**Hand-over after the visit to the press shop**

The customer stamps flat blanks and has two people per shift lifting them from a stack into the press. They want a palletizing robot arm that swings, reaches, raises and turns the blank, and keeps it level all the way. We expect to build 300 a year for shops like this one.

What they need:

- 10 kg at the tool face, gripper included and centred, out to 1400 mm from the turning axis.
- Blanks up to 500 mm square, set down within ±0.2 mm each time.
- Base swing of 140° each way at 120°/s; shoulder 120°/s, elbow 200°/s, tool 360°/s.
- Tool face to ISO 9409-1-50-4-M6, plus eight M6 on a 190 mm circle for their suction arms.
- Vacuum for the gripper from their 6 bar air, on 6 mm tube.
- If power or air fails, the arm stays up and the blank stays on.
- If the control fails at full speed, the arm must end against something that can be repaired on site.

Where it goes:

- Floor pads of 500 × 400 mm with four M16 studs, 348 mm apart front to back and 320 mm across.
- In through a 2 m door standing up, on a 300 kg shop crane.
- Dust and oil mist; the electrical box at the base to IP54.
- The control cabinet is a separate job: three-phase 380 V, 4 kW, joined to the arm by one heavy connector.
- Their fitters want to change any motor with the arm standing.

Price: the middle of the market. They compare us with cheaper arms, but a stopped press costs them more.

On our side: we are a machine builder with a general machine shop. There is no money for dies or moulds, and two fitters do all the assembly.

# The design

## What 10 kg at 1400 mm asks of the joints

The shoulder sits 95 mm ahead of the turning axis. With the lower arm leaning 60° forward and the forearm level, the reach is 95 + 600 sin 60° + 645 + 140 = 1399.6 mm.

I allow 10.5 kg for the wrist. Wrist and load then ask 20.5 × 9.81 × 0.645 = 130 N m of the elbow, and about 160 N m with the forearm. At full reach they ask 20.5 × 9.81 × 1.165 = 234 N m of the shoulder. The links bring that to about 400 N m, an estimate to be tested.

A 10 kg blank 500 mm square has 0.42 kg m² about the tool axis. Bringing it to 360°/s in 0.3 s takes 9 N m.

## Keeping the blank level, and where the elbow motor goes

| Choice | Taken | Alternative | Why it loses |
|---|---|---|---|
| Level tool | Two parallelograms of rods in series | A powered pitch joint at the wrist | A 4 kg drive there costs the shoulder 4 × 9.81 × 1.165 = 46 N m, and level then depends on power and control |
| Elbow drive | Motor and reducer at the elbow | Drive at the shoulder, with a crank and push rod | It would save 8 kg, or 41 N m at the shoulder. But over the elbow's 140° a rod keeps only cos 70° = 34% of its lever at the ends |
| Shoulder load | Carried by the reducer | Counterweight | 400 N m at 0.3 m is 136 kg; with the arm's 230 kg that passes the crane's 300 kg |

The rear rod runs from a bracket on the turret to a bell crank at the elbow, so the crank never tilts. The upper rod runs from the crank to the wrist. Crank arms are 250 and 210 mm long.

The upper rod's lever is 210 sin 25° = 89 mm with the forearm 30° up, and nothing at 55° up. The controller therefore keeps the forearm between 30° above level and 70° below. A proximity switch in the forearm's tip trips at 32° and 72°.

## Four drives

| Axis | Need | Rated / peak | Speed |
|---|---|---|---|
| Base | about 55 kg m² at full reach; to 120°/s in 0.3 s, 55 × 2.09 / 0.3 = 383 N m | 412 / 1029 N m | 143.9°/s |
| Shoulder | about 400 N m to hold; the same ramp adds about 42 kg m² × 2.09 / 0.3 = 293 N m | 412 / 1029 N m | 141.3°/s |
| Elbow | about 160 N m to hold; 200°/s in 0.3 s adds about 10 kg m² × 3.49 / 0.3 = 116 N m | 205 / 510 N m | 248.9°/s |
| Tool | 9 N m | 39 / 98 N m | 438.7°/s |

Base and shoulder each have the same 1.5 kW motor, adapter and 121:1 cycloidal reducer. The reducer's main bearings stand 1660 N m of tilt; the base sees about 500 N m at rest. The elbow has 1 kW through 81:1: 3.18 × 81 × 0.8 = 206 N m.

The tool motor stands 40 mm behind the flange axis. Gears of 44 and 36 teeth and a 50:1 strain-wave set give 40.9:1. Gravity can't turn this axis, so it has no brake. The other three motors have one; the elbow's holds 6 × 81 = 486 N m.

## Links that stay stiff when the base swings

Swinging the base twists the lower arm. A cast deck, 7 mm thick, closes it to a box, and the conduit runs above the deck under a light cover. The forearm is a hollow box with 6 mm walls, tapering toward the wrist, with the leads inside.

Crank and wrist each turn on two preloaded taper roller bearings. The rods have right- and left-hand threads, so turning a rod levels the disc.

## Ending a runaway

A full-speed overrun carries about 230 J. A polyurethane pad crushed by 10 mm takes it at 23 kN on average and about 45 kN at the peak; both figures are to be tested.

Dogs meet such pads at base, shoulder and elbow: steel ones at the first two, and at the third ones cast with the lower arm. Blocks are keyed into slots or dowelled, so no screw is in shear. The folding elbow has less room, so its pad is 7 mm thick instead of 14.

## Pieces for 300 a year without dies

| Pieces | Material | Process, and what it asks |
|---|---|---|
| Pedestal plates | S235 | Laser-cut and welded; the reducer's seat is machined after welding |
| Turret | Ductile iron | Cored sand casting; its weight is close to the axis |
| Lower arm, forearm, bell crank, wrist and anchor brackets | A356 | Sand-cast with draft; seats, pads and holes are machined |
| Base ring, large adapters | C45 | Turned |
| Pivot shafts, rod pins | 42CrMo4 | Turned |
| Stop blocks and base dog | 42CrMo4 | Milled from bar |
| Shoulder stop; stop sector | C45; S235 | Cut from plate, then machined |
| Rods | S355 | Tube with turned studs welded in, then zinc-plated |
| Gear case; tool disc | 6061-T6 | Milled from a block; laser-cut plate, then milled |
| Tool-axis hub | 7075-T6 | Turned, hard-anodised under the seal's lip |
| Tool-axis gears | 16MnCr5 | Hobbed, case-hardened, bores and seats ground |
| Covers and boxes | 5052, DC01 | Laser-cut; the boxes are bent |

Motors, reducers, bearings, seals, rod ends, plugs and air units are bought.

## Leads, air and a safe grip

One connector at the base takes all wiring. A 40 mm conduit loops behind the pedestal, so that the base can turn. A 30 mm conduit passes through the turret wall, up the lower arm and over the crank, with a slack loop at the elbow.

A box on the forearm holds valve, ejector, filter and vacuum switch. The supply valve is open without current, so suction continues in a power cut. A non-return valve holds the vacuum if air fails.

## Two fitters, and motors that come out

Weld and machine the pedestal. Set turret and base reducer on it, then add adapter and motor from below. Shoulder drive, lower arm, forearm, crank and the bench-built wrist follow, then rods, harness and covers.

Four of the sixteen case screws hold each large reducer by themselves; the other twelve also hold the adapter. The base motor is lowered and leaves through the pedestal's open rear. Two M12 threads on the turret take eye bolts for the crane.

The brakes of shoulder and elbow leave with their motors, and 400 or 160 N m would then drop the arm. So the blank is taken off, the link goes to the end of its range, its brake is released, and it sinks the last degree onto its stop. The lower arm rests leaning forward, with the forearm level; the forearm rests 58° below level, with the lower arm leaning 15° back. The pads then bear 400 / 0.118 = 3.4 kN and 160 cos 58° / 0.1 = 0.85 kN, and the arm's own weight keeps it there. If the motor no longer drives, a sling from the shop crane lets the link down, while the other drive keeps the forearm between its limits.

## Check against the brief

| Target | Verdict |
|---|---|
| 10 kg at 1400 mm | Peak met, to within 0.4 mm of reach: 400 + 293 = 693 of 1029 N m. Continuous load isn't shown: holding there uses about 400 of the shoulder's 412 N m. The cycle's mean torque has to be worked out with weighed links; above 412 N m the shoulder needs a larger reducer. To be tested for heat |
| Blank kept level | Met between the forearm's limits: each rod is as long as its link, 600 and 645 mm |
| ±0.2 mm | To be tested; at full reach it is 0.5 arcmin at the base, so the reducer's lost motion must be known first |
| 500 mm blank | Met for torque: 9 of 39 N m. Near the pedestal its corners, 354 mm from the tool axis, need a clear path |
| Swing ±140° | Met: ±160° |
| Speeds | Met on all four axes. At 248.9°/s the elbow motor turns 3360 rpm, above its rated 3000; at 200°/s it turns 2700 |
| Tool patterns | Met: four M6 on 50 mm, pilot 31.5 mm; eight M6 on 190 mm |
| Vacuum from 6 bar, 6 mm tube | Fitted; suction to be tested |
| Arm and blank held | Arm met: the brakes hold 12 × 121 = 1452 N m at the shoulder against about 400, and 486 at the elbow against 160; how long the vacuum lasts without air is to be tested |
| Runaway | Missed in part: the wrist pivot has only a switch, and the tool axis has no stop. Base and shoulder are missed by the sum, with the elbow's stop and the pads' force still to be tested: pads are replaced afterwards, but a shoulder overrun tilts the base reducer with 45 kN × 0.118 m = 5.3 kN m, three times its rating, and a base overrun tilts the shoulder reducer nearly as hard; either may be damaged, as may the elbow's, rated 784 N m |
| Pad and studs | Met: foot 430 × 360 mm, slots at 348 × 320 mm |
| 2 m door | Met: about 1725 mm with the forearm 7° up |
| 300 kg crane | Met: 230 kg |
| Dust and oil mist; IP54 | To be tested once the base box's EPDM gasket, which oil swells, is changed to nitrile; the forearm's valve box has open vents, so its board must be coated |
| 380 V, 4 kW | To be tested: the motors add up to 4.4 kW, so they can't all run at full rating together; the cycle's power has to be worked out, and the controller must cap it |
| Motors changed standing | Met: at shoulder and elbow the brake leaves with the motor, so the link first rests on its stop, with 3.4 kN at most on a pad; an overrun brings 23 kN on average |
| Middle price | Not costed: parts and assembly must be priced before release |
| 300 a year, two fitters | Not shown: the hours each arm takes have to be worked out |

Three weak spots stay open. The wrist pivot has no hard stop: at a radius under 40 mm the elbow's peak torque alone would load it with 13 kN, so it relies on controller and switch. The conduit loop stands about 640 mm behind the turning axis and needs that space kept free, which the customer has yet to confirm. The shoulder has almost no continuous reserve at full reach.

## Overruns that still need a stop

None of these changes is in the model that follows, and all four hold up its release.

- Base and shoulder: hydraulic dampers must take over from the pads, stop an arm that its motor still drives with 1029 N m, and tilt neither reducer past 1660 N m, nor the elbow's past 784 N m. Their place and stroke have to be worked out: they are too thick for the pads' gaps of 26 and 31 mm, and while the base has 20° each way to spare, the shoulder's stroke must lie past full reach. At its end the shoulder's damper must also bear 3.4 kN, from the arm at rest during a motor change.
- Elbow: 10 × 4.34² / 2 = 94 J on the 7 mm pad averages over 13 kN, or 1.3 kN m at 0.1 m. How much reaches the shoulder's reducer, with its peak of 1029 N m, has to be worked out; the pad may need more stroke.
- Wrist pivot: forearm and wrist bracket need a padded stop well outside the 40 mm radius. Its load on the rods has to be worked out.
- Tool axis: a dog on the disc must meet a padded stop on the housing, which leaves the tool less than a full turn. The motor's rotor is then stopped through the strain-wave set; that torque has to be worked out, and sets how far the pad must give.

design.py (build123d, millimetres) builds the pieces and their assembly, and ends with product, the parts list, where each made piece names the folder of its shop programs. Its other words: bodies: what moves as one, the first standing still; joins: how the copies of a body hold; joints: a tree, each at 0 in the pose drawn; loops: pins that close a linkage; couples: gears, screws, belts and cables; cables: drawn only; order: each copy with the way it comes from, and how far; show: about six seconds of the product at work; stands: false if it is held, hung or bolted down; mounted: what a wall, door or bench holds; yearly: how many are made in a year; spec: the ratings, loads, sizes and flows of such a product; drives: what moves each axis; tools: tool points with their payload; unit: two parts of one bought reducer or screw; tolerances: datums, sizes and fits that matter, by piece. Part 1 of 5:

FILE: design.py
"""Four-axis press-tending and palletizing robot, 1400 mm reach, 10 kg."""

import math
from bisect import bisect
from functools import cache
from itertools import accumulate
from types import SimpleNamespace as Sizes

from build123d import *


# Links are drawn as seen from the side: x to the right, y up, z toward the viewer from the plane of J1 and J4.
# An outline is a ring of circles (x, y, r), anticlockwise, joined by their tangents; a negative r is a hollow curve.


def polar(r, angle, centre=(0, 0)):
    return (centre[0] + r * math.cos(math.radians(angle)), centre[1] + r * math.sin(math.radians(angle)))


def bolt_circle(d, count, start=0, centre=(0, 0)):
    return [polar(d / 2, start + 360 * k / count, centre) for k in range(count)]


def grid(xs, ys):
    return [(x, y) for x in xs for y in ys]


def rounded_box(x0, y0, x1, y1, r):
    return [(x0 + r, y0 + r, r), (x1 - r, y0 + r, r), (x1 - r, y1 - r, r), (x0 + r, y1 - r, r)]


def blend(a, b, r):
    """The hollow curve of an outline between two of its circles."""
    ra, rb, apart = a[2] + r + 0.5, b[2] + r + 0.5, math.dist(a[:2], b[:2])
    turn = math.acos((ra ** 2 + apart ** 2 - rb ** 2) / (2 * ra * apart))
    return (*polar(ra, math.degrees(math.atan2(b[1] - a[1], b[0] - a[0]) - turn), a), -r)


# ---- Axes
PEDESTAL_H, SHOULDER_AHEAD, SHOULDER_H = 560, 95, 865
ARM_L, ARM_ANGLE = 600, 75
FOREARM_L, FOREARM_RISE = 645, 7
FLANGE_AHEAD = 140
REAR_PIN = polar(250, 22.5)  # from J3 on the crank, and from J2 on the anchor
FRONT_PIN = polar(210, 125)  # from J3 on the crank, and from the pivot on the wrist
SHOULDER = (-SHOULDER_AHEAD, SHOULDER_H)
ELBOW = polar(ARM_L, ARM_ANGLE, SHOULDER)
WRIST = polar(FOREARM_L, 180 - FOREARM_RISE, ELBOW)
J1_RANGE, J2_RANGE, J3_RANGE, J4_RANGE = [-160, 160], [-25, 75], [-65, 75], [-300, 300]

# ---- Shop standards
PITCH = {3: 0.5, 4: 0.7, 5: 0.8, 6: 1, 8: 1.25, 10: 1.5, 12: 1.75, 14: 2}
CLEAR = {3: 3.4, 4: 4.5, 5: 5.5, 6: 6.6, 8: 9, 10: 11, 14: 15.5}
HEAD = {3: 5.5, 4: 7, 5: 8.5, 6: 10, 8: 13, 10: 16, 14: 21}  # ISO 4762
KEY = {3: 2.5, 4: 3, 5: 4, 6: 5, 8: 6, 10: 8, 14: 12}
SINK = {5: 9.5, 6: 11, 8: 14}  # counterbores
DRILL_POINT, RUN_OUT = 140, 3  # a tap drill goes three pitches past the thread
CLINCH = {3: (4.2, 6.3, 1.5), 4: (5.4, 7.9, 2), 5: (6.4, 8.7, 2)}  # self-clinching nuts: the sheet's hole, the body's diameter and height
LEAD_IN, SPIGOT_PLAY, REGISTER_PLAY, CASE_PLAY = 0.5, 0.04, 0.12, 0.02  # a reducer's spigot is h7
CUP_PRESS, RING_PRESS, RUBBER_PRESS = 0.03, 0.008, 0.4  # seats of taper roller cups, P7, of the ball bearings' inner rings, m5, and of grommets
DOWEL_D, DOWEL_PRESS, DOWEL_PLAY = 6, 0.01, 0.03
DOWEL_TIGHT, DOWEL_SLIP, DOWEL_LOOSE = DOWEL_D - DOWEL_PRESS, DOWEL_D + DOWEL_PLAY, DOWEL_D + 0.3  # loose where a pilot centres the piece, and the dowel only clocks it
ZERO_D, ZERO_DEPTH = 6, 8  # across each axis two H7 holes are in line at its zero, and take a setting pin
DRAFT, STOCK, CORE_PRINT, HUB_WEB = 2, 2.5, 25, 10  # of the sand castings
SHEET, BEND_R = 2, 2
EDGE_BREAK = 0.5  # cut edges that a hand meets are chamfered on the mill or brushed round, and small pieces are tumbled

# ---- Pedestal, in the product's frame
FOOT_T, TOP_T, TOP_STOCK, PLATE_T = 12, 24, 1, 20
FOOT_HALF, ANCHOR_SLOTS_X, ANCHOR_SLOT_Y, ANCHOR_SLOT_W, SLOT_MOUTH_R = 180, (-125, 223), 160, 18, 2  # open slots for M16 floor anchors
FOOT_CORNERS = rounded_box(-166, -FOOT_HALF, 264, FOOT_HALF, 12)
SLOT_MOUTHS = [(way * (ANCHOR_SLOT_W / 2 + SLOT_MOUTH_R), SLOT_MOUTH_R - FOOT_HALF, SLOT_MOUTH_R) for way in (-1, 1)]
FOOT_SIDE = [FOOT_CORNERS[0], *[(at + x, y, r) for at in ANCHOR_SLOTS_X for x, y, r in (SLOT_MOUTHS[0], (0, -ANCHOR_SLOT_Y, -ANCHOR_SLOT_W / 2), SLOT_MOUTHS[1])], FOOT_CORNERS[1]]
FOOT = [*FOOT_SIDE, *[(x, -y, r) for x, y, r in reversed(FOOT_SIDE)]]
TOP = rounded_box(-148, -135, 182, 135, 4)
COLUMN_FRONT, COLUMN_HALF, COLUMN_TOP = -140, 125, PEDESTAL_H - TOP_T
SIDE_PLATE = [(COLUMN_FRONT, FOOT_T, 0), (205, FOOT_T, 0), (175, 50, 30), (102, 228, -75), (97, 392, -70), (100, 510, 36), (136, COLUMN_TOP, 0), (COLUMN_FRONT, COLUMN_TOP, 0)]
HAND_SLOT = rounded_box(-98, 475, -34, 503, 12)
GUSSET_X, GUSSET_W, GUSSET_H, GUSSET_NOSE = 46, 45, 95, 10
SIDE_HOLES = grid((GUSSET_X,), (30, 95))  # hold a side plate on the mill, and lie behind its gusset

# ---- Drives: z runs from the motor to the output, from the seat of the reducer's case
LARGE = Sizes(flange=190, flange_t=24, case=160, spigot=20, nose=44, output=128, length=52, wall=14, pcd=175, screw=8, screw_l=65, keeper_l=35, keeper_room=18, out_pcd=84, out_screw=14, out_depth=24,
              dowel=polar(54, 330), port=polar(54, 150), adapter=200, adapter_port=0, sleeve=35, seal=52, pinion=18, o_ring=142, ratio=121)
SMALL = Sizes(flange=133, flange_t=20, case=113, spigot=18, nose=36, output=94, length=44, wall=12, pcd=123, screw=5, screw_l=60, keeper_l=25, keeper_room=12, out_pcd=62, out_screw=10, out_depth=20,
              dowel=polar(38, 30), port=(0, 0), adapter=140, adapter_port=180, sleeve=30, seal=47, pinion=15, o_ring=100, ratio=81)
LARGE_SEAT, SMALL_SEAT, CASE_SCREWS, OUTPUT_SCREWS = LARGE.case + REGISTER_PLAY, SMALL.case + REGISTER_PLAY, 16, 6
LARGE_RECESS, SMALL_RECESS = LARGE.adapter + 2, SMALL.adapter + 2  # behind the wall, which the case's spigot passes to centre the adapter
ADAPTER_T, ADAPTER_FLOOR, ADAPTER_ROOM, SEAL_SEAT, SEAL_W = 38, 31.8, 17, 14, 7  # from the motor's face
GREASE_PORT, GREASE_PITCH, GREASE_THREAD, GREASE_PORT_Z, GREASE_ACCESS = 8, 1, 12, 21, 12  # for DIN 906 plugs: one in the adapter and one in the output, so that grease passes through the gears
PIPE_D, PIPE_HEX, PIPE_HEX_H, J1_PIPE_L, J3_PIPE_L, PIPE_ROOM = 10, 11, 6, 65, 120, 16  # pipes bring the output ports of J1 and J3 within reach
CORD, GROOVE_W, GROOVE_DEPTH, FACE_GAP = 3, 4, 2.1, 0.2  # a face seal's two faces stand a gap apart where another face bears
PINION_REACH, BONDED_SEAL_T = 29, 1  # of the input gear past the motor's shaft; the seal under its end screw
MOTOR_130 = Sizes(frame=130, flange_t=12, pilot=110, pilot_h=5, pcd=145, screw=8, screw_l=25, screw_depth=16, shaft=22, shaft_l=55, key=6, key_l=32, end_screw=6,
                  rotor=66, body=122, brake=43, encoder=46, cap=96, power_z=145, power=30, power_boss=36)
MOTOR_80 = Sizes(frame=80, flange_t=8, pilot=70, pilot_h=3, pcd=90, screw=5, screw_l=16, screw_depth=10, shaft=19, shaft_l=35, key=6, key_l=20, end_screw=5,
                 rotor=46, body=104, brake=46, encoder=24, cap=62, power_z=127, power=17, power_boss=4)
MOTOR_80_SHORT = Sizes(frame=80, flange_t=8, pilot=70, pilot_h=3, pcd=90, screw=5, screw_l=16, screw_depth=10, shaft=14, shaft_l=30, key=5, key_l=16, end_screw=0,
                       rotor=46, body=70, brake=0, encoder=24, cap=72, power_z=56, power=17, power_boss=4)
END_SHIELD, SHIELD_SEAM, CAP_HUMP = 20, 3, (40, 22, 8)  # of the J4 motor
SIGNAL_PLUG, SOCKET_L, PLUG_REACH = 14, 9, 1.8  # thread of the encoder plugs, which no power socket has; a plug's elbow lies so many thread diameters out

# ---- Stops: the flat flank of a dog meets a buffer on a block, whose foot is keyed into a slot. A block's x runs along the travel, its y away from the axis
BLOCK_W, BLOCK_L, BLOCK_R, BLOCK_OUT, J1_BLOCK_T, J3_BLOCK_T = 22, 38, 3, 6, 25, 30  # its middle lies outside the stop's circle
BLOCK_FOOT, BLOCK_SUNK, BLOCK_PLAY, BLOCK_SCREWS, BLOCK_SCREW_SEAT = 42, 9, 0.3, [(0, -9), (0, 9)], 13
BUFFER_L, BUFFER_H, BUFFER_T = 28, 15, 14  # crushed by 10 at 45 kN, it takes the 230 J of an overrun at full speed and load
FOLD_BUFFER_L, FOLD_BUFFER_T = 32, 7  # its short stroke stops the folding elbow before the wrist reaches the shoulder
BUFFERS = {"Buffer": (BUFFER_L, BUFFER_T), "Fold buffer": (FOLD_BUFFER_L, FOLD_BUFFER_T)}
BUFFER_FACE = BLOCK_W / 2 + BUFFER_T
FOLD_FLANK = BUFFER_FACE - FOLD_BUFFER_T

# ---- Base ring, from the pedestal's top
RING_D, RING_UNDER, RING_TOP, RING_CROWN, RING_CROWN_D, RING_PCD, RING_SCREWS = 250, 26, 46, 68, 190, 218, 16
RING_HOLES, RING_DOWEL = bolt_circle(RING_PCD, RING_SCREWS, 180 / RING_SCREWS), (-RING_PCD / 2, 0)
J1_STOP_R, J1_ZERO, DOG_ACCESS, DOG_ACCESS_D = 110, (116, 0), polar(110, 340), 16  # the dog's screws come out through the top plate, and it slides out of its slot
J1_BLOCK = Pos(0, J1_STOP_R + BLOCK_OUT, -BLOCK_SUNK)
# J1's dog is keyed into the ring and held by two of the turret's screws. Its z runs down from the slot's floor, and its flanks lie flat on the buffers
DOG_W, DOG_IN, DOG_OUT, DOG_SUNK, DOG_FOOT_T, DOG_H, DOG_LEAD = 68, 97, 124, 10, 18.5, 34, 18.5
DOG_SEAT, DOG_SCREWS = Pos(0, 0, RING_UNDER + DOG_SUNK) * Rot(180, 0, 0), [polar(RING_PCD / 2, 90 + way * 180 / RING_SCREWS) for way in (-1, 1)]
DOG_SIDE = [(DOG_W / 2 - BLOCK_R, DOG_IN + BLOCK_R, BLOCK_R), (DOG_W / 2 - BLOCK_R, DOG_OUT - 7, BLOCK_R), (16, DOG_OUT - BLOCK_R, BLOCK_R)]
DOG_FLANK = [(y * math.tan(math.radians(DOG_LEAD)) - BUFFER_FACE / math.cos(math.radians(DOG_LEAD)), y, 0) for y in (DOG_IN, DOG_OUT)]
DOG_FOOT, DOG_NOSE = ([*half, *[(-x, y, r) for x, y, r in reversed(half)]] for half in (DOG_SIDE, DOG_FLANK))

# ---- Turret, from the middle of its foot
TURRET_H = PEDESTAL_H + RING_TOP
J2_CENTRE = (-SHOULDER_AHEAD, SHOULDER_H - TURRET_H)
DRUM_D, DRUM_H, DRUM_ROOM_H, DRUM_SEAT_H = 242, 62, 42, 24
J2_SEAT, WEB_FRONT, WEB_BACK = 8, 6, -14
WEB = [(-137, 14, 8), (160, 14, 8), (154, 94, 10), (192, 252, -135), (*J2_CENTRE, 106), (-186, 140, -41)]
WEB_PAD = [(-16, 74, 8), (46, 74, 8), (38, 144, 8), (-24, 178, 8), (-64, 160, 8)]
RIBS_X, RIB_T, RIB_REACH, RIB_H = (-75, 72), 14, 82, 146
TAIL, TAIL_FRONT, TAIL_BACK = rounded_box(152, 8, 272, 70, 6), 40, -26
ANCHOR_SCREWS, ANCHOR_DOWELS = grid((183, 257), (20, 57)), [(205, 38), (235, 38)]
STAY_SCREWS, STAY_THREAD_L = [(167, 24), (167, 54)], 18
MARK_PAD, MARK_FACE, MARK_HOLES = rounded_box(-40, 30, 40, 58, 4), 122, [(-27, 48), (27, 48)]
WEB_PLUGS, WEB_PLUG_D, WEB_PLUG_SEAT = [(55, 163), (-117, 96)], 20, 4.5
CONDUIT_HOLE, CONDUIT_HOLE_D, HOLDER_SCREWS, HOLDER_T = (15, 90), 36, [(-24, 14), (24, 14)], 34
J2_STOP_ANGLE, J2_STOP_R, J2_BLOCK_T, J2_NOSE, STOP_DOWEL_D = 302, 122, 15, 104, 16  # the dowel in the stop's nose takes the blow
J2_BLOCK_SCREWS, J2_STOP_DOWEL = [(85, -127), (118, -127)], polar(J2_STOP_R, J2_STOP_ANGLE)  # from J2
LIFT_LUG, LIFT_BACK, LIFT_TOP, LIFT_X, LIFT_THREAD, LIFT_DEPTH = (-100, -4), -20, 394, (-82, -22), 12, 22  # for two DIN 580 eye bolts, above the centre of mass
# The stay is an angle whose flange holds the end fitting of the J1 loop
STAY_T, STAY_BEND_R, STAY_FLANGE, STAY_EYE, STAY_EYE_R = 4, 4, 190, (166, -70), 36  # the eye's y and z
STAY_LEG = [(152, 10, 0), (STAY_FLANGE, 10, 0), (STAY_FLANGE, STAY_EYE[0] + STAY_EYE_R, 0), (170, STAY_EYE[0] + STAY_EYE_R, 0), (152, 176, 0)]
STAY_SIDE = [(16, -56, 6), (*STAY_EYE, STAY_EYE_R), (STAY_EYE[0] + STAY_EYE_R, TAIL_BACK, 0), (10, TAIL_BACK, 0)]
STAY_PATH = [(152, TAIL_BACK - STAY_T / 2), (STAY_FLANGE - STAY_T / 2, TAIL_BACK - STAY_T / 2), (STAY_FLANGE - STAY_T / 2, STAY_EYE[1] - STAY_EYE_R)]
BAND_OUT, BAND_W, BAND_T = 32, 12, 0.8  # the band that closes the sleeve on the leads, from the fitting's seat

# ---- Anchor bracket, in the turret's frame
ANCHOR_PIN = (J2_CENTRE[0] + REAR_PIN[0], J2_CENTRE[1] + REAR_PIN[1])
BOSS_BACK, BOSS_FRONT, BOSS_R = 60, 100, 28  # the pin's boss on anchor and wrist
ANCHOR = [(161, 12, 4), (273, 12, 4), (267, 72, 10), (ANCHOR_PIN[0] + 3, ANCHOR_PIN[1], 24), (145, 226, 14), (138, 70, -19)]
ANCHOR_BACK, ANCHOR_FRONT = 63, 97
ANCHOR_FOOT = rounded_box(158, 9, 276, 71, 4)
ANCHOR_POCKET = [(176, 96, 8), (241, 96, 8), (148, 300, 6), (153, 226, 8)]
ANCHOR_RIDGE, ANCHOR_PEAK = [(139, 182), (206, 168), (158, 326), (135, 232)], (143, 206, 120)
# The pocket reaches up into the ridge, so that its wall is as thick as the way to the risers
RIDGE_HOLLOW, RIDGE_HOLLOW_BASE, RIDGE_HOLLOW_PEAK = [(155, 180), (202, 171), (148, 300), (147, 226)], 84, (153, 206, 103)

# ---- Lower arm, from J2 along x
ARM_BACK, ARM_FRONT, ARM_FLOOR, ARM_EDGE = 39, 148, 47, 4
DECK_TOP, DECK_T, DECK_WINDOW, HUB_RECESSES = 98, 7, 36, (78, 60)  # a deck closes the arm to a box, which bears the twist of a J1 swing; the core stands in its windows
HUB_SEATS = [2 * r - 1 for r in HUB_RECESSES]  # milled out into the recess's fillet, which leaves no square edge
OUTPUT_FACE, ARM_SEAT, NOSE_ROOM = J2_SEAT + LARGE.length, 80, 55


def arm_outline(shoulder_r, lower, upper, elbow_r):
    return [(0, 0, shoulder_r), (lower[0], -lower[1], lower[2]), (upper[0], -upper[1], upper[2]), (ARM_L, 0, elbow_r), upper, lower]


ARM_RIM = arm_outline(100, (150, 181, -130), (480, 198, -150), 78)
ARM_BELLY = arm_outline(110, (139, 146, -90), (479, 201, -150), 81)
ARM_ROOT = arm_outline(114, (132, 118, -60), (478, 203, -150), 84)
ARM_CHANNEL = arm_outline(85, (140, 119, -80), (484, 138, -100), 66)
ARM_HOLLOW = [(104, -45, 10), (150, -123, -80), (484, -141, -100), (519, -35, 10), (519, 35, 10), (484, 141, -100), (150, 123, -80), (104, 45, 10)]
ARM_LUG_R, ARM_LUG_ANGLE, ARM_LUG_TOP, SLING_THREAD, SLING_DEPTH = 97, 84, 70, 10, 17  # the lugs take two DIN 580 eye bolts
ARM_LUGS = [polar(ARM_LUG_R, way * ARM_LUG_ANGLE, (ARM_L, 0)) for way in (-1, 1)]
ARM_LUG_OUTLINES, ARM_LUG_DRAFT = [[(x, y, 16), (x, 0.7 * y, 23)] for x, y in ARM_LUGS], 4
# J3's dogs are cast behind the lugs. Each is drawn where the block meets it, with x along the block's middle
J3_DOG, J3_DOG_ANGLE, J3_DOG_TOP = [(87, -41, 15), (98, -BUFFER_FACE - 3, 3), (69, -BUFFER_FACE - 3, 3), (53, -52, 4)], 108, 22
# The rear dog is met as the elbow folds. It is as long as the fold buffer, and its tip stands on a low cheek of the lug
FOLD_DOG, FOLD_DOG_ANGLE, CHEEK_TOP = [J3_DOG[0], (114, -BUFFER_FACE - 3, 3), *J3_DOG[2:]], 109.7, 52
J3_DOGS = [[(*polar(math.hypot(x, y), way * (angle + math.degrees(math.atan2(y, x))), (ARM_L, 0)), r) for x, y, r in dog[::way]]
           for way, dog, angle in ((-1, FOLD_DOG, FOLD_DOG_ANGLE), (1, J3_DOG, J3_DOG_ANGLE))]
J2_ZERO_R, J3_ZERO_R, J3_ZERO_ANGLE = 124, 78, 165
J2_ZERO, J3_ZERO = (-J2_ZERO_R, 0), polar(J3_ZERO_R, J3_ZERO_ANGLE, (ARM_L, 0))
J3_ZERO_ACCESS, J3_ZERO_ACCESS_L = 8, DECK_T + 5  # the setting pin's way through the deck and its fillet
CLIP_REACH, CLIP_T = 9, 2  # from a conduit's side to the screw of its clip
ARM_CLIP, ARM_CLIP_SEAT = (365, 24), DECK_TOP + 4  # under the cover
ARM_DRAINS = [(140, 0), (270, 0), (480, 0)]  # under the deck's windows; they also hold the casting on the mill
COVER_FROM, COVER_TO, COVER_SCREWS = 128, 496, grid((198, 322, 410), (-35, 35))
COVER_NOTCHES = [[(0, 0, 83), (163, 0, 23)], [(ARM_L, 0, 64), (460, 0, 19)]]
SECTOR_IN, SECTOR_OUT, SECTOR_T, SECTOR_FROM, SECTOR_TO, SECTOR_SINK, SECTOR_CORNER = 96, 135, 15, 126, 278, 8.5, 2
# The sector's back is milled away between a dog at each end. A flank lies flat on its buffer with the shoulder stop's middle so many degrees from that end
SECTOR_DOG_H, SECTOR_DOG_LEAD = 14, 25
SECTOR_MEETS = [(1, SECTOR_FROM + SECTOR_DOG_LEAD), (-1, SECTOR_TO - SECTOR_DOG_LEAD)]
SECTOR_WAY = [(*polar(BUFFER_FACE, angle - way * 90, polar(reach, angle)), 0) for way, angle in SECTOR_MEETS for reach in (SECTOR_IN / 2, 2 * SECTOR_OUT)[::way]]
SECTOR_PCD, SECTOR_DOWEL_D = 210, 10
SECTOR_SCREWS = [polar(SECTOR_PCD / 2, SECTOR_FROM + 19 + 38 * k) for k in range(4)]
SECTOR_DOWELS = [polar(SECTOR_PCD / 2, SECTOR_FROM + 5.5), polar(SECTOR_PCD / 2, SECTOR_TO - 5.5)]
SHOULDER_PLATE_D, SHOULDER_PLATE_HUB, SHOULDER_PLATE_T, BRIDGE_SCREWS = 150, 128, 10, [(0, -64), (0, 64)]
BRIDGE_W, BRIDGE_H, BRIDGE_CLIP = 46, 24, (0, 24)
BRIDGE_PATH = [(-71, 1), (-52, 1), (-52, BRIDGE_H - 1), (52, BRIDGE_H - 1), (52, 1), (71, 1)]

# ---- Pivots of crank and wrist: z runs from the hub's open end to its cap
PIVOT_L, PIVOT_SHAFT, TAPER_D = 64, 25, 47
PIVOT_BORE, CIRCLIP_D, CIRCLIP_T, CIRCLIP_GROOVE = TAPER_D - CUP_PRESS, 49.5, 1.75, 1.85
TAPER_W, TAPER_CUP_W, FIRST_BEARING, SLEEVE_L, SLEEVE_D = 15, 11.5, 10, 12, 30
SPACER_L, SHIM_T = 5.5, 0.5  # the shim is chosen at assembly, and sets the bearings' preload
SECOND_BEARING = FIRST_BEARING + TAPER_W + SPACER_L + SHIM_T
CIRCLIPS, CIRCLIP_GROOVES = (FIRST_BEARING + TAPER_W, SECOND_BEARING - CIRCLIP_T), (FIRST_BEARING + TAPER_W + CIRCLIP_T - CIRCLIP_GROOVE, SECOND_BEARING - CIRCLIP_T)
NUT_SEAT, NUT_D, NUT_H, PIVOT_END = SECOND_BEARING + TAPER_W, 38, 7, 55
NUT_PITCH, NUT_RELIEF, RELIEF_DEPTH, SLEEVE_BORE = 1.5, 3, 1.2, PIVOT_SHAFT + SPIGOT_PLAY
CAP_D, CAP_T, CAP_SPIGOT, CAP_RECESS = 78, 4, 6, 40
CAP_SCREWS, CAP_SINK, CAP_SCREW_DEPTH = bolt_circle(64, 3), 9, 8
STUB_FLANGE_D, STUB_FLANGE_T, STUB_PILOT, STUB_PILOT_L, STUB_NECK = 112, 12, 30, 6, 38

# ---- Bell crank, from J3
CRANK_HUB_R, CRANK_HUB_BACK, CRANK_BOSS_R, CRANK_BOSS_BACK, CRANK_MID, CRANK_HALF = 45, 118, 32, 135, 165, 12
CRANK_FRONT = CRANK_HUB_BACK + PIVOT_L
CRANK_ENDS = [(0, 0, 40), (*REAR_PIN, 25), (*FRONT_PIN, 24)]
CRANK = [CRANK_ENDS[0], (205, -153, -215), CRANK_ENDS[1], blend(*CRANK_ENDS[1:], 1100), CRANK_ENDS[2], blend(CRANK_ENDS[2], CRANK_ENDS[0], 230)]
CRANK_WINDOWS = [[(-26, 60, 8), (14, 60, 8), (20, 118, 8), (-78, 138, 6)], [(56, 44, 8), (205, -153, -234), (176, 91, 6), (60, 110, 8)]]
SADDLE_AT, SADDLE_TILT, SADDLE_L, SADDLE_W, SADDLE_FOOT, SADDLE_AXIS = (32, 152), -13, 60, 16, 6, 18  # grips the conduit on the crank's top edge
SADDLE_SCREWS, SADDLE_THREAD_L = [(-24, 0), (24, 0)], 12
CRANK_TIE_HOLES = [(-80, 172), (-92, 141), (186, 106)]  # the third holds the casting on the mill

# ---- Tie rods and their pins
ROD_PLANE, ROD_D, ROD_THREAD, ROD_PITCH, ROD_SHORT, ROD_THREAD_L, ROD_RELIEF = 117.5, 25, 20, 1.5, 49, 43, 4
ROD_WALL, STUD_COLLAR, STUD_SPIGOT, STUD_SPIGOT_D, STUD_VENT = 2.5, 12, 12, 19.6, 8  # a tube with a stud welded into each end
ROD_END_H, ROD_END_EYE, ROD_END_W, BALL_D, BALL_W = 77, 46, 18, 34.93, 25
PIN_D, PIN_SHANK_D, PIN_FLANGE_D, PIN_FLANGE_T, PIN_SUNK, PIN_CENTRE_D = 20, 24, 50, 8, 7, 4
PIN_SHOULDER = BOSS_FRONT - BOSS_BACK + 5  # the ball is clamped against it, clear of the boss
PIN_L = PIN_SHOULDER + BALL_W
PIN_END, PIN_THREAD_L, PIN_SINK, PIN_SCREW_DEPTH = 0.3 - PIN_L, 20, 5, 16  # the pin ends short of the ball, so that the end screw clamps it
PIN_SCREWS, PIN_WASHER_D, PIN_WASHER_T = bolt_circle(36, 3, 90), 30, 2.5

# ---- Forearm, from J3; rows are (x, y0, y1, z0, z1, fullness, parting)
FOREARM_PARTING, FOREARM_WALL, J3_SEAT = -8, 6, OUTPUT_FACE - SMALL.length
FOREARM_ROWS = [(x, y0, y1, z0, z1, 5.5, FOREARM_PARTING) for x, y0, y1, z0, z1 in [
    (-FOREARM_L, -37, 37, -22, 34), (-590, -31, 42, -25, 34), (-520, -26, 47, -28, 32), (-430, -24, 54, -33, 29), (-320, -29, 62, -40, 27),
    (-220, -40, 69, -46, 24), (-140, -54, 75, -51, 17), (-96, -63, 78, -53, 13), (0, -81, 83, -54, 12)]]
ELBOW_R, ELBOW_BACK, ELBOW_CUP_R, TIP_R, TIP_FRONT = 87, -58, 79, 41, 38
J3_STOP_ANGLE, J3_PAD = 267, rounded_box(-42, 70, 42, ARM_LUG_R + BLOCK_OUT + BLOCK_L / 2, 5)  # behind the lower arm
HATCHES = [(-215, 16, -52), (-520, 10, -33)]  # x, y and seat of the two covers on the far side
HATCH_L, HATCH_W, HATCH_T, HATCH_WINDOW, HATCH_SCREWS, FITTING_THREAD = 104, 50, 4, (64, 36), grid((-43, 43), (-14, 14)), 32
CABLE_WINDOW = (-104, -70, 26, -49, -22)  # from the hollow into the motor's cup: x0, x1, half height, z0, z1
GROMMET, GROMMET_D, GROMMET_SEAT = (-142, 40), 28, 14.5
MAIN_CONDUIT_D, ARM_CONDUIT_D, BOX_CONDUIT_D = 40, 30, 18
OUTLET, OUTLET_SEAT, BULKHEAD_THREAD = (-566, 14), 32, 14

# ---- Valve box, from the middle of its floor's rear edge, z up
BOX_REAR, BOX_RISE, BOX_TILT = -213, 83, 5
BOX_L, BOX_H, BOX_HALF, BOX_SLOPE, LIP, HOOD_PLAY = 345, 88, 46, (42, 30), 22, 0.5
BOX_PADS_X, BOX_SCREWS = (-45, -285), grid((-45, -285), (-6, 18))
VALVE_TRAY_PATH = [(-BOX_L + BOX_SLOPE[0] + LIP + 8, BOX_H - 1), (-BOX_L + BOX_SLOPE[0], BOX_H - 1), (-BOX_L, BOX_H - BOX_SLOPE[1]), (-BOX_L, 1), (-1, 1), (-1, BOX_H - 1), (-LIP, BOX_H - 1)]
HOOD_SCREWS = grid((-14, -BOX_L + BOX_SLOPE[0] + LIP), (-30, 30))
HOOD_VENTS_X, HOOD_VENT, HOOD_VENT_Z = (-275, -167), (80, 3), 10
LAMP, LAMP_THREAD, BOX_GLAND_Z, BOX_GLAND_THREAD = (-72, 0), 22, 24, 25
IO_BOARD_AT = (-105, 0)
AIR_UNIT_SCREWS, AIR_UNIT_H, AIR_PORT_H, TUBE_D = [(-17, -9), (17, 9)], 18, 28, 6
# Each air unit's place, its ports, and its coils, silencer, display or bowl. Silencer and bowl stand out through the hood's far side
AIR = {"Solenoid valve": Sizes(at=(-205, -22), turn=0, ports=(-12, 0, 12), end=(26, 24, 16)), "Vacuum ejector": Sizes(at=(-164, 23), turn=90, ports=(-12, 0, 12), end=(30, 14, 14)),
       "Vacuum switch": Sizes(at=(-212, 22), turn=-90, ports=(-7, 7), end=(5, 24, 18)), "Vacuum filter": Sizes(at=(-256, 23), turn=90, ports=(-12, 12), end=(30, 22, 18))}
LAMP_BASE_H, LAMP_DOME_H, LAMP_STEM, DOME_THREAD, DOME_NECK = 44, 24, 38, 36, 8

# ---- Wrist, from its pivot
BRACKET_BACK, BRACKET_FRONT, BRACKET_BOSS_BACK, BRACKET_BOSS_FRONT, WRIST_HEAD_SEAT = 64, 82, 40, 84, 70
BRACKET = [(-215, -60, 6), (-44, -58, 8), (0, 0, 37), (58, 182, -150), (*FRONT_PIN, 25), (-201, -30, 20)]
BRACKET_WINDOW = [(-160, 12, 22), (-70, 0, 10), (-66, 34, 10), (-120, 120, 8)]
BRACKET_SEAT = (-221, -41, -8)  # x0, x1 and top of the face that takes the gear case
BRACKET_SCREWS, BRACKET_DOWELS = grid((-211, -50), (-26, -54)), [(-178, -32), (-100, -42)]  # from the far side
BRACKET_HOLES = grid((-150, -80), (-25, -45))  # M4, for the tool's hoses and sensors
WRIST_HEAD_D, WRIST_HEAD_T, WRIST_DOWEL = 46, 7, (0, -18)
# A proximity switch in the forearm's tip faces a land on the bracket's boss. It stops the robot with the forearm 32 degrees above level or 72 below; a stop from full speed takes 15 degrees,
# and ends short of the upper rod's dead centre, 55 above, and of the J4 motor, which the valve box would meet 89 below
LIMIT_R, LIMIT_THREAD, LIMIT_PITCH, LIMIT_THREAD_L, LIMIT_L, LIMIT_GAP, FOREARM_UP, FOREARM_DOWN = 33, 8, 1, 16, 70, 1, 32, 72
LAND_RELIEF_R, LAND_RELIEF_W, LAND_RELIEF_DEPTH = 35, 16, 4
LAND_LEAD = math.degrees(math.asin(LAND_RELIEF_W / 2 / LAND_RELIEF_R))
LAND_RELIEF = (FOREARM_DOWN + LAND_LEAD, 360 - FOREARM_UP - LAND_LEAD)

DOWELS = {"Dowel": (DOWEL_D, 20), "Sector dowel": (SECTOR_DOWEL_D, 32), "Stop dowel": (STOP_DOWEL_D, 36)}

# ---- J4: z up from the height of the wrist's pivot, x toward it
CASE_TOP, CASE_UNDER, CASE_R, MOTOR_OFFSET = -10, -66, 65, 40
EAR_T, EAR_FACE = 10, 10 - BRACKET_BACK
GEAR_CASE = [(-76, 2 - BRACKET_BACK, 2), (95, 2 - BRACKET_BACK, 2), (95, EAR_FACE - 2, 2), (84.5, EAR_FACE + 6.5, -6.5), (68, 32, 10), (0, 0, CASE_R), (-58, EAR_FACE + 8.5, -8.5), (-76, EAR_FACE - 2, 2)]
GEAR_ROOM_D, GEAR_ROOM_TOP, PINION_ROOM_D, PINION_ROOM_FLOOR = 90, -26, 50, -46
MODULE, PINION_TEETH, GEAR_TEETH, BACKLASH, GEAR_UNDER, GEAR_TOP = 1, 44, 36, 0.08, -42, -31
PINION_HUB_D, PINION_HUB_TOP, PINION_SCREW_Z = 28, -20, -25
SPLINE_D, SPLINE_W, SPLINE_HOLES, CUP_D, CUP_FLOOR, CUP_BOSS_T, CUP_BORE, CUP_HOLES = 85, 10, bolt_circle(75, 12, 15), 63, -87.8, 5.3, 20, bolt_circle(30, 8)
WAVE_BORE, WAVE_TOP, WAVE_RATIO, WAVE_KEY, WAVE_KEY_L = 11, -50.8, 50, 4, 10
WAVE_SEAT_END, WAVE_GROOVE_D, WAVE_GROOVE_W, WAVE_CLIP_T = -70, 10.5, 1.1, 1  # DIN 471
HOUSING_D, HOUSING_UNDER, HOUSING_COLLAR, HOUSING_SKIRT, CUP_ROOM_D = 128, -100, 4, 2, CUP_D + 3
ROLLER_BORE, ROLLER_D, ROLLER_W, ROLLER_PITCH, ROLLER_SINK = 55, 120, 15, 85, 5.4
ROLLER_OUTER_HOLES, ROLLER_INNER_HOLES = bolt_circle(105, 8, 22.5), bolt_circle(65, 8)
UPPER_BEARING, LOWER_BEARING, LOWER_BEARING_Z = (12, 21, 5, 14.9), (8, 16, 5, 10.6), -88.5  # 6801 and 688: bore, outside, width, inner ring
HUB_D, HUB_SPIGOT, DISC_D, DISC_T, DISC_TOP = 80, 2, 220, 8, -121
HUB_SINK, HUB_SINK_DEPTH, CUP_SCREW, CUP_THREAD_L = 11, 7, 6, 12.5
DISC_SCREWS, DISC_THREAD_L, DISC_DOWEL, DISC_DOWEL_DEPTH = bolt_circle(65, 8, 22.5), 11, (-22, 0), 13
DISC_SINK = 5.4  # DIN 974: the screws' heads lie under the tool face
HUB_SEAL_D, HUB_SEAL_W, SEAL_RING_T, SEAL_RING_BORE, SEAL_RING_PLAY = 95, 8, 11, 86, 0.15
THIN_CORD, THIN_GROOVE_W, THIN_GROOVE_DEPTH = 1.5, 2.1, 1.15
HOUSING_O_RING, SEAL_RING_O_RING, MOTOR_O_RING = 94, 90, 56  # their bores
FILLER_Z, DRAIN_Z, J4_ZERO = -36, -76, polar(76, -35)  # the grease ports lie on the far side, level with the gears and below the spline
TOOL_PILOT, TOOL_HOLES, TOOL_DOWEL = 31.5, bolt_circle(50, 4, 45), (25, 0)  # ISO 9409-1-50-4-M6
SUCTION_HOLES = bolt_circle(190, 8, 22.5)

# ---- Junction box, from the middle of its floor's front edge. Tray and cover are welded all round, and with the lid's gasket it is tight to IP54
JUNCTION_L, JUNCTION_H, JUNCTION_HALF, POST_H, POST_STUD, POST_THREAD = 205, 146, 99, 35, 10, 12  # the J1 motor is lowered out of its adapter, and leaves between the glands
JUNCTION_TRAY_PATH, WELD_GAP = [(1, JUNCTION_H), (1, 1), (JUNCTION_L - 1, 1), (JUNCTION_L - 1, JUNCTION_H)], 0.2
JUNCTION_FEET, EARTH_SCREW, EARTH_WASHER_T, COVER_WASHER_T = grid((100, 170), (-62, 62)), (100, 0), 0.7, 0.5
MOTOR_GLANDS, GLAND_THREADS, GLAND_HEIGHTS = [(45, -70), (45, 70)], (25, 16), (30, 23)  # for J1's power lead and its encoder lead
CONNECTOR_AT, CONNECTOR_CUT, CONNECTOR_SCREWS = (0, 108), (112, 35), grid((-65, 65), (-16, 16))  # y and z on the rear wall
MAIN_GLAND_AT, MAIN_GLAND_THREAD, INLET_AT = (52, 44), 50, (-60, 44)
STRIP_AT, STRIP_SCREWS = (135, 0), [(-50, 0), (50, 0)]  # it lies across the floor
BATTERY_LID_AT, BATTERY_LID, BATTERY_WINDOW, BATTERY_LID_SCREWS = (135, 0), (190, 134), (150, 94), grid((-85, -30, 30, 85), (-57, 57))  # its length lies across the box
LID_R, WINDOW_R, GASKET_T, GASKET_SET, GASKET_HOLE, LID_STANDOFF_D = 4, 6, 3, 2, 8, 7.1  # the lid is screwed down on standoffs, which leave the foam squeezed by a third
LEAD_D = Sizes(large=13, small=9, flange=7.5, encoder=6, tool=5, switch=4)  # the power leads go by their motors

# ---- Boards
BOARD_L, BOARD_W, BOARD_T, BOARD_HOLES, BOARD_HOLE_D, STANDOFF_H = 80, 60, 1.6, grid((-35, 35), (-25, 25)), 3.2, 8
CELL_AT, CELL_HOLDER_HOLES, CELL_HOLDER_HOLE_D = (-8, 0), [(-23.24, 6), (23.24, -6)], 2.64  # of an AA holder
BOARD_SOCKETS = {"feed": (27, 0), "valve": (-27, -12), "switch": (-27, 12), "lamp": (0, 22)}


# ======== Sketches and cutters that many pieces use

UP, DOWN = (Align.CENTER, Align.CENTER, Align.MIN), (Align.CENTER, Align.CENTER, Align.MAX)
FLIP = Rot(180, 0, 0)


def level(z):
    return Plane.XY.offset(z)


def on(points, z):
    """Places for holes or screws that go down from height z."""
    return [Pos(x, y, z) for x, y in points]


def under(points, z):
    """Places for holes or screws that go up from height z."""
    return [Pos(x, y, z) * FLIP for x, y in points]


def moved(points, by):
    return [(by[0] + x, by[1] + y) for x, y in points]


def tangents(circles):
    """The straight from each circle of an outline to the next."""
    runs = []
    for (x0, y0, r0), (x1, y1, r1) in zip(circles, [*circles[1:], circles[0]]):
        out = math.degrees(math.atan2(y1 - y0, x1 - x0) - math.acos((r0 - r1) / math.hypot(x1 - x0, y1 - y0)))
        runs.append((polar(r0, out, (x0, y0)), polar(r1, out, (x1, y1))))
    return runs


def outline(circles, z=0, grow=0):
    runs = tangents([(x, y, r + grow) for x, y, r in circles])
    with BuildSketch(level(z)) as sketch:
        with BuildLine():
            for (start, end), (onward, _) in zip(runs, [*runs[1:], runs[0]]):
                straight = Line(start, end)
                if math.dist(end, onward) > 1e-6:
                    TangentArc(end, onward, tangent=straight % 1)
        make_face()
    return sketch.sketch


def disc(centre, r):
    return [(*centre, r)]


def rims(piece):
    """The edges of its lowest and its highest face."""
    levels = piece.edges().group_by(Axis.Z)
    return levels[0] + levels[-1]


def pad_rims(piece, *heights):
    """The outlines of the pads and bosses that are milled to these heights."""
    return [edge for face in piece.faces().filter_by(Plane.XY) if round(face.center().Z, 2) in heights for edge in face.outer_wire().edges()]


def hole_mouths(piece, *heights):
    """Where round holes open on the faces at these heights."""
    return [wire.edge() for face in piece.faces().filter_by(Plane.XY) if round(face.center().Z, 2) in heights for wire in face.inner_wires() if len(wire.edges()) == 1]


def edge_wedge(circles, z, way, neighbours):
    """What a chamfer takes off an outline, on a face that looks up (way 1) or down (-1). It stops short of the outlines that join it."""
    depth = -way * (EDGE_BREAK + 1)
    with BuildPart() as wedge:
        extrude(outline(circles, z, 2), amount=depth)
        loft([outline(circles, z, -EDGE_BREAK), outline(circles, z + depth, 1)], ruled=True, mode=Mode.SUBTRACT)
        for neighbour in neighbours:
            extrude(outline(neighbour, z, 4), amount=depth, mode=Mode.SUBTRACT)
    return wedge.part


def sheet_edges(faces):
    """Where these cut faces meet the sheet's two skins; round holes are left out."""
    return [edge for face in faces for edge in face.edges() if not edge.is_closed and not math.isclose(edge.length, SHEET)]


def drafted(circles, base, top, edge=0, draft=DRAFT):
    """A cast lump or pocket: the outline stands at top, and widens toward base."""
    spread = abs(top - base) * math.tan(math.radians(draft))
    with BuildPart() as lump:
        if len(circles) == 1:
            (x, y, r), = circles
            with Locations(Pos(x, y, base) * (Rot() if top > base else FLIP)):
                Cone(r + spread, r, abs(top - base), align=UP)
        else:
            loft([outline(circles, base, spread), outline(circles, top)], ruled=True)
        if edge:
            fillet(lump.edges().group_by(Axis.Z)[-1 if top > base else 0], edge)
    return lump.part


def parted(circles, back, parting, front, edge=0):
    """A cast lump that is widest on the parting, where it has the outline."""
    with BuildPart() as lump:
        loft([outline(circles, z, -abs(z - parting) * math.tan(math.radians(DRAFT))) for z in (back, parting, front)], ruled=True)
        if edge:
            fillet(lump.edges().group_by(Axis.Z)[0] + lump.edges().group_by(Axis.Z)[-1], edge)
    return lump.part


def barrel(centre, r, back, parting, front, edge=2):
    """A round boss that is widest on the parting."""
    slope = math.tan(math.radians(DRAFT))
    with BuildPart() as boss:
        revolve(half_section((0, back), (r - (parting - back) * slope, back), (r, parting), (r - (front - parting) * slope, front), (0, front)), Axis.Z)
        rings = boss.edges().filter_by(GeomType.CIRCLE).group_by(Axis.Z)
        fillet(rings[0] + rings[-1], edge)
    return Pos(*centre) * boss.part


def blend_on(lump, r):
    """Adds a lump to the casting in hand, with a fillet where they meet."""
    add(lump)
    fillet(edges(Select.NEW), r)


def half_section(*points):
    """The section of a turned piece, as (radius, z); a third number chamfers that corner."""
    with BuildSketch(Plane.XZ) as sketch:
        Polygon(*chamfered(points), align=None)
    return sketch.sketch


def chamfered(points):
    corners = []
    for k, (r, z, *size) in enumerate(points):
        for other in (points[k - 1], points[(k + 1) % len(points)]) if size else ():
            step = size[0] / math.dist((r, z), other[:2])
            corners.append((r + (other[0] - r) * step, z + (other[1] - z) * step))
        corners += [] if size else [(r, z)]
    return corners


def bent_strip(path, plane, thickness=SHEET, inside_r=BEND_R):
    """The section of a bent sheet, from the corners of its middle line."""
    with BuildSketch(plane) as sketch:
        with BuildLine():
            FilletPolyline(*path, radius=inside_r + thickness / 2)
        trace(line_width=thickness)
    return sketch.sketch


def tap_drill(d, pitch=None):
    return round(d - (pitch or PITCH[d]) + 0.01, 1)


def reamer_drill(d):
    return round(d - (0.2 if d < 13 else 0.5), 1)


def point_of(d):
    return d / 2 / math.tan(math.radians(DRILL_POINT / 2))


@cache
def tapped(d, depth):
    """A blind thread below z = 0, with the tap drill's hole under it."""
    core, floor = tap_drill(d) / 2, -depth - RUN_OUT * PITCH[d]
    with BuildPart() as hole:
        revolve(half_section((0, 0), (d / 2, 0), (d / 2, -depth), (core, -depth), (core, floor), (0, floor - point_of(2 * core))), Axis.Z)
    return hole.part


@cache
def bore(d, depth, lead_in=0.0, above=0.0):
    """A flat-bottomed hole below z = 0; the cutter starts above it."""
    with BuildPart() as hole:
        revolve(half_section((0, above), (d / 2 + lead_in, above), *([(d / 2 + lead_in, 0)] if lead_in and above else []), *([(d / 2, -lead_in)] if lead_in else []), (d / 2, -depth), (0, -depth)), Axis.Z)
    return hole.part


def countersink(d):
    """Breaks the edge of a hole below z = 0."""
    return bore(d, 2 * EDGE_BREAK, EDGE_BREAK)


@cache
def dowel_hole(depth, d=DOWEL_TIGHT):
    """Reamed to depth, with the drill's hole under it."""
    core = reamer_drill(d) / 2
    with BuildPart() as hole:
        revolve(half_section((0, 0), (d / 2, 0), (d / 2, -depth), (core, -depth), (core, -depth - 1), (0, -depth - 1 - point_of(2 * core))), Axis.Z)
    return hole.part


@cache
def grease_port(depth):
    """The thread of a grease plug, and the way on from it."""
    with BuildPart() as port:
        add(bore(GREASE_PORT, GREASE_THREAD))
        add(bore(tap_drill(GREASE_PORT, GREASE_PITCH), depth))
    return port.part


def on_rim(d, angle, z):
    """The place of a hole that goes in toward the axis."""
    return Rot(0, 0, angle) * Pos(d / 2, 0, z) * Rot(0, 90, 0)


def face_groove(o_ring, cord=THIN_CORD, width=THIN_GROOVE_W, depth=THIN_GROOVE_DEPTH):
    """An O-ring's groove below z = 0."""
    with BuildPart() as groove:
        with BuildSketch():
            Circle((o_ring + cord + width) / 2)
            Circle((o_ring + cord - width) / 2, mode=Mode.SUBTRACT)
        extrude(amount=-depth)
    return groove.part


def block_slot(width=BLOCK_FOOT, inner=-BLOCK_L / 2):
    """The seat of a stop block or dog, open at its outer end."""
    half = (width + BLOCK_PLAY) / 2
    with BuildPart() as slot:
        extrude(outline(rounded_box(-half, inner - BLOCK_PLAY / 2, half, inner + 1.5 * BLOCK_L, BLOCK_R)), amount=J1_BLOCK_T)
    return slot.part


def gear_outline(teeth, z):
    """Involute teeth of 20 degrees; a tooth lies on +x."""
    pitch_r = MODULE * teeth / 2
    base_r, tip_r, root_r = pitch_r * math.cos(math.radians(20)), pitch_r + MODULE, pitch_r - 1.25 * MODULE
    involute = lambda r: math.sqrt((r / base_r) ** 2 - 1) - math.acos(base_r / r)
    half = lambda r: math.degrees((math.pi * MODULE / 2 - BACKLASH) / (2 * pitch_r) + involute(pitch_r) - involute(max(r, base_r)))
    radii = (root_r, pitch_r - MODULE / 4, tip_r)
    with BuildSketch(level(z)) as sketch:
        with BuildLine():
            for middle in (360 * k / teeth for k in range(teeth)):
                rise, fall = ([polar(r, middle + way * half(r)) for r in radii] for way in (-1, 1))
                ThreePointArc(*rise)
                ThreePointArc(rise[-1], polar(tip_r, middle), fall[-1])
                ThreePointArc(*fall)
                ThreePointArc(fall[0], polar(root_r, middle + 180 / teeth), polar(root_r, middle + 360 / teeth - half(root_r)))
        make_face()
    return sketch.sketch

def key_seat(shaft, key, middle):
    """The floor of a DIN 6885 keyway, which faces +x."""
    return Pos(shaft / 2 - 0.6 * key, 0, middle) * Rot(0, 90, 0)


def key_slot(shaft, key, length, middle):
    with BuildSketch(Plane(key_seat(shaft, key, middle))) as sketch:
        SlotOverall(length, key)
    return sketch.sketch


def keyway_top(shaft, key):
    return shaft / 2 + 0.4 * key + 0.3


def section(x, y0, y1, z0, z1, n, mid, slope):
    """A link's outline across x: y0 to y1 wide at height mid, z0 to z1 high; both halves lean in by slope, the draft."""
    y, half, halves = (y0 + y1) / 2, (y1 - y0) / 2, []
    for high in (z1 - mid, z0 - mid):
        lean = slope * abs(high)
        turns = [k * math.pi / 400 for k in range(401)]
        rise = [abs(math.sin(t)) ** (2 / n) if 0 < k < 400 else 0 for k, t in enumerate(turns)]
        fine = [Vector(x, y + (half - lean * r) * math.copysign(abs(math.cos(t)) ** (2 / n), math.cos(t)), mid + high * r) for t, r in zip(turns, rise)]
        run = [0, *accumulate((b - a).length for a, b in zip(fine, fine[1:]))]
        spots = [(bisect(run, s := run[-1] * k / 12) - 1, s) for k in range(1, 12)]
        points = [fine[0], *(fine[i] + (fine[i + 1] - fine[i]) * ((s - run[i]) / (run[i + 1] - run[i])) for i, s in spots), fine[-1]]
        ways = [Vector(0, -lean, way * high).normalized() * (run[-1] / 12) for way in (1, -1)]
        halves.append(Edge.make_spline(points, ways, parameters=list(range(13)), scale=False))
    return Wire(halves)


def flowing(rows, wall=0):
    """A smooth solid through rows; with a wall, the room inside it."""
    return Solid.make_loft([section(x, y0 + wall, y1 - wall, z0 + wall, z1 - wall, n, mid, math.tan(math.radians(DRAFT))) for x, y0, y1, z0, z1, n, mid in rows])


# ======== Castings: the outer form, the cores with their prints, then the piece as machined


@cache
def turret_core():
    """The hollow under the drum, for the base ring's crown and screws."""
    with BuildPart() as room:
        with Locations(Rot(-90, 0, 0)):
            add(drafted(disc((0, 0), RING_CROWN_D / 2 - STOCK - 2), -30, DRUM_ROOM_H, edge=8))
    return room.part


@cache
def turret_casting():
    lean = DRUM_D / 2 * math.tan(math.radians(1.2))
    with BuildPart() as casting:
        with BuildSketch(Plane.XY):
            Polygon((0, -8), (DRUM_D / 2, -8), (DRUM_D / 2, DRUM_H - 7), (DRUM_D / 2 - 7, DRUM_H + 1), (0, DRUM_H + 3), align=None)
        revolve(axis=Axis.Y)
        with BuildSketch(Plane.YZ):  # draft on the drum's top and foot
            Polygon((-STOCK - lean, 0), (-STOCK, -DRUM_D / 2 - 1), (DRUM_H - lean, -DRUM_D / 2 - 1), (DRUM_H, 0), (DRUM_H - lean, DRUM_D / 2 + 1), (-STOCK, DRUM_D / 2 + 1), align=None)
        extrude(amount=DRUM_D, both=True, mode=Mode.INTERSECT)
        blend_on(parted(WEB, WEB_BACK, 0, WEB_FRONT, edge=3), 3)
        blend_on(barrel(J2_CENTRE, LARGE.adapter / 2 + 2, J2_SEAT - LARGE.wall - STOCK, 0, J2_SEAT + STOCK), 2)
        add(drafted(WEB_PAD, 1, J2_SEAT + STOCK - 0.5))
        blend_on(parted(TAIL, TAIL_BACK - STOCK, 0, TAIL_FRONT + STOCK, edge=2), 3)
        add(drafted(MARK_PAD, MARK_FACE - 16, MARK_FACE + 2, edge=1.5))
        for x in RIBS_X:
            loft([outline(rounded_box(x - RIB_T / 2 - 3, DRUM_H - 12, x + RIB_T / 2 + 3, RIB_H, 4), WEB_BACK + 2), outline(rounded_box(x - RIB_T / 2, DRUM_H - 10, x + RIB_T / 2, DRUM_H + 6, 4), -RIB_REACH)], ruled=True)
        add(parted(rounded_box(LIFT_LUG[0], J2_CENTRE[1] + LARGE.case / 4, LIFT_LUG[1], LIFT_TOP + STOCK, 4), LIFT_BACK, 0, WEB_FRONT))
        add(drafted(disc(J2_CENTRE, LARGE_RECESS / 2 - STOCK - 0.5), -30, J2_SEAT - LARGE.wall - STOCK), mode=Mode.SUBTRACT)
        add(drafted(disc(J2_CENTRE, LARGE.case / 2 - STOCK - 1), 20, 0), mode=Mode.SUBTRACT)
        add(drafted(disc(J2_CENTRE, LARGE.case / 2 - STOCK - 1), -30, 0), mode=Mode.SUBTRACT)
    return casting.part


TURRET_FOOT = Rot(90, 0, 0)  # looks at the foot from below
FOOT_DOWEL, FOOT_PIPE = [(x, -y) for x, y in (RING_DOWEL, LARGE.port)]
WEB_ZERO = polar(-J2_ZERO_R, ARM_ANGLE, J2_CENTRE)
LIFT_HOLES = [Pos(x, LIFT_TOP, (LIFT_BACK + WEB_FRONT) / 2) * Rot(-90, 0, 0) for x in LIFT_X]


def web_pad_chamfer():
    """From the drum to the reducer's seat, on both sides."""
    with BuildPart() as wedge:
        add(edge_wedge(WEB_PAD, J2_SEAT, 1, [rounded_box(-DRUM_D / 2, 0, DRUM_D / 2, DRUM_H + 4, 1)]))
        with Locations((*J2_CENTRE, J2_SEAT)):
            Cylinder(LARGE.adapter / 2 + 8, 5, mode=Mode.SUBTRACT)
    return wedge.part


def make_turret():
    back = J2_SEAT - LARGE.wall
    with BuildPart() as turret:
        add(turret_casting())
        add(turret_core(), mode=Mode.SUBTRACT)
        split(bisect_by=Plane.XZ, keep=Keep.BOTTOM)
        with Locations(TURRET_FOOT):
            add(bore(RING_CROWN_D, DRUM_SEAT_H, 1), mode=Mode.SUBTRACT)
            with Locations(*RING_HOLES):
                add(tapped(8, 18), mode=Mode.SUBTRACT)
            with Locations(FOOT_DOWEL):
                add(bore(DOWEL_LOOSE, 12), mode=Mode.SUBTRACT)
            with Locations(FOOT_PIPE):
                add(bore(PIPE_ROOM, DRUM_H + 2), mode=Mode.SUBTRACT)
        extrude(outline(rounded_box(LIFT_LUG[0] - 5, LIFT_TOP, LIFT_LUG[1] + 5, LIFT_TOP + 5, 0), LIFT_BACK), amount=WEB_FRONT - LIFT_BACK, mode=Mode.SUBTRACT)
        with Locations(*LIFT_HOLES):
            add(tapped(LIFT_THREAD, LIFT_DEPTH), mode=Mode.SUBTRACT)
            add(countersink(LIFT_THREAD), mode=Mode.SUBTRACT)
        for pad, z in ((WEB_PAD, J2_SEAT), (TAIL, TAIL_FRONT), (MARK_PAD, MARK_FACE)):
            extrude(outline(pad, z, 1), amount=5, mode=Mode.SUBTRACT)
        extrude(outline(TAIL, TAIL_BACK, 1), amount=-5, mode=Mode.SUBTRACT)
        chamfer([*pad_rims(turret, TAIL_BACK, TAIL_FRONT, MARK_FACE), *turret.faces().sort_by(Axis.Y)[-1].outer_wire().edges()], EDGE_BREAK)
        with Locations((*J2_CENTRE, J2_SEAT)):
            Cylinder(LARGE.adapter / 2 + 4, 5, align=UP, mode=Mode.SUBTRACT)
            add(bore(LARGE_SEAT, LARGE.wall + 5, LEAD_IN), mode=Mode.SUBTRACT)
            with Locations(*case_holes(LARGE)):
                add(bore(CLEAR[LARGE.screw], LARGE.wall + 5), mode=Mode.SUBTRACT)
        add(web_pad_chamfer(), mode=Mode.SUBTRACT)
        with Locations((*J2_CENTRE, back)):
            add(bore(LARGE_RECESS, 20), mode=Mode.SUBTRACT)
        with Locations(*on(moved(J2_BLOCK_SCREWS, J2_CENTRE), J2_SEAT)):
            add(bore(8, 26), mode=Mode.SUBTRACT)
        for spot, d in ((*moved([J2_STOP_DOWEL], J2_CENTRE), STOP_DOWEL_D - DOWEL_PRESS), (WEB_ZERO, ZERO_D)):
            with Locations((*spot, J2_SEAT)):
                add(bore(d, 26), mode=Mode.SUBTRACT)
        with Locations(*on(moved(HOLDER_SCREWS, CONDUIT_HOLE), J2_SEAT)):
            add(bore(6, 26), mode=Mode.SUBTRACT)
        with Locations((*CONDUIT_HOLE, J2_SEAT)):
            add(bore(CONDUIT_HOLE_D, 26), mode=Mode.SUBTRACT)
        with Locations(*on(WEB_PLUGS, WEB_PLUG_SEAT)):  # holes for the transport lock, plugged in use
            add(bore(WEB_PLUG_D, 22), mode=Mode.SUBTRACT)
            Cylinder(14, 4, align=UP, mode=Mode.SUBTRACT)
        with Locations(*on(MARK_HOLES, MARK_FACE)):
            add(tapped(8, 12), mode=Mode.SUBTRACT)
        with Locations(*on(ANCHOR_SCREWS, TAIL_FRONT)):
            add(tapped(8, 22), mode=Mode.SUBTRACT)
        with Locations(*on(ANCHOR_DOWELS, TAIL_FRONT)):
            add(dowel_hole(10), mode=Mode.SUBTRACT)
        with Locations(*under(STAY_SCREWS, TAIL_BACK)):
            add(tapped(8, STAY_THREAD_L), mode=Mode.SUBTRACT)
        chamfer(hole_mouths(turret, WEB_BACK, MARK_FACE), EDGE_BREAK)
    return turret.part


def ridge(corners, base, peak, share):
    """Flat slopes from a polygon up to a top that has that share of its size."""
    with BuildPart() as lump:
        with BuildSketch(level(base)):
            Polygon(*corners, align=None)
        with BuildSketch(level(peak[2])):
            Polygon(*[(peak[0] + (x - peak[0]) * share, peak[1] + (y - peak[1]) * share) for x, y in corners], align=None)
        loft(ruled=True)
    return lump.part


@cache
def anchor_bracket_casting():
    with BuildPart() as casting:
        add(drafted(ANCHOR, ANCHOR_BACK, ANCHOR_FRONT, edge=2.5))
        blend_on(parted(ANCHOR_FOOT, TAIL_FRONT - STOCK, ANCHOR_BACK, BOSS_FRONT, edge=2), 2)
        add(barrel(ANCHOR_PIN, BOSS_R + 1, BOSS_BACK - STOCK, ANCHOR_BACK, BOSS_FRONT + STOCK))
        add(ridge(ANCHOR_RIDGE, ANCHOR_FRONT - 1, ANCHOR_PEAK, 1 / 12))
    return casting.part


def anchor_core():
    with BuildPart() as core:
        add(ridge(RIDGE_HOLLOW, RIDGE_HOLLOW_BASE, RIDGE_HOLLOW_PEAK, 1 / 4))
        fillet(core.edges() - core.edges().group_by(Axis.Z)[0], 3)
        add(parted(ANCHOR_POCKET, ANCHOR_BACK - CORE_PRINT, ANCHOR_BACK, ANCHOR_FRONT - 9, edge=4))
    return core.part


def make_anchor_bracket():
    with BuildPart() as bracket:
        add(anchor_bracket_casting())
        add(anchor_core(), mode=Mode.SUBTRACT)
        split(bisect_by=level(TAIL_FRONT))
        with Locations((*ANCHOR_PIN, BOSS_FRONT)):
            Cylinder(BOSS_R + 2, 5, align=UP, mode=Mode.SUBTRACT)
        with Locations(*under([ANCHOR_PIN], BOSS_BACK)):
            Cylinder(BOSS_R + 2, 5, align=UP, mode=Mode.SUBTRACT)
            add(pin_seat(), mode=Mode.SUBTRACT)
        chamfer(pad_rims(bracket, TAIL_FRONT, BOSS_BACK) + [edge for edge in pad_rims(bracket, BOSS_FRONT) if edge.is_closed], EDGE_BREAK)
        with Locations(*on(ANCHOR_SCREWS, BOSS_FRONT)):
            Hole(CLEAR[8] / 2)
            add(bore(SINK[8], 9, EDGE_BREAK), mode=Mode.SUBTRACT)
        with Locations(*on(ANCHOR_DOWELS, BOSS_FRONT)):
            Hole(DOWEL_SLIP / 2)
    return bracket.part
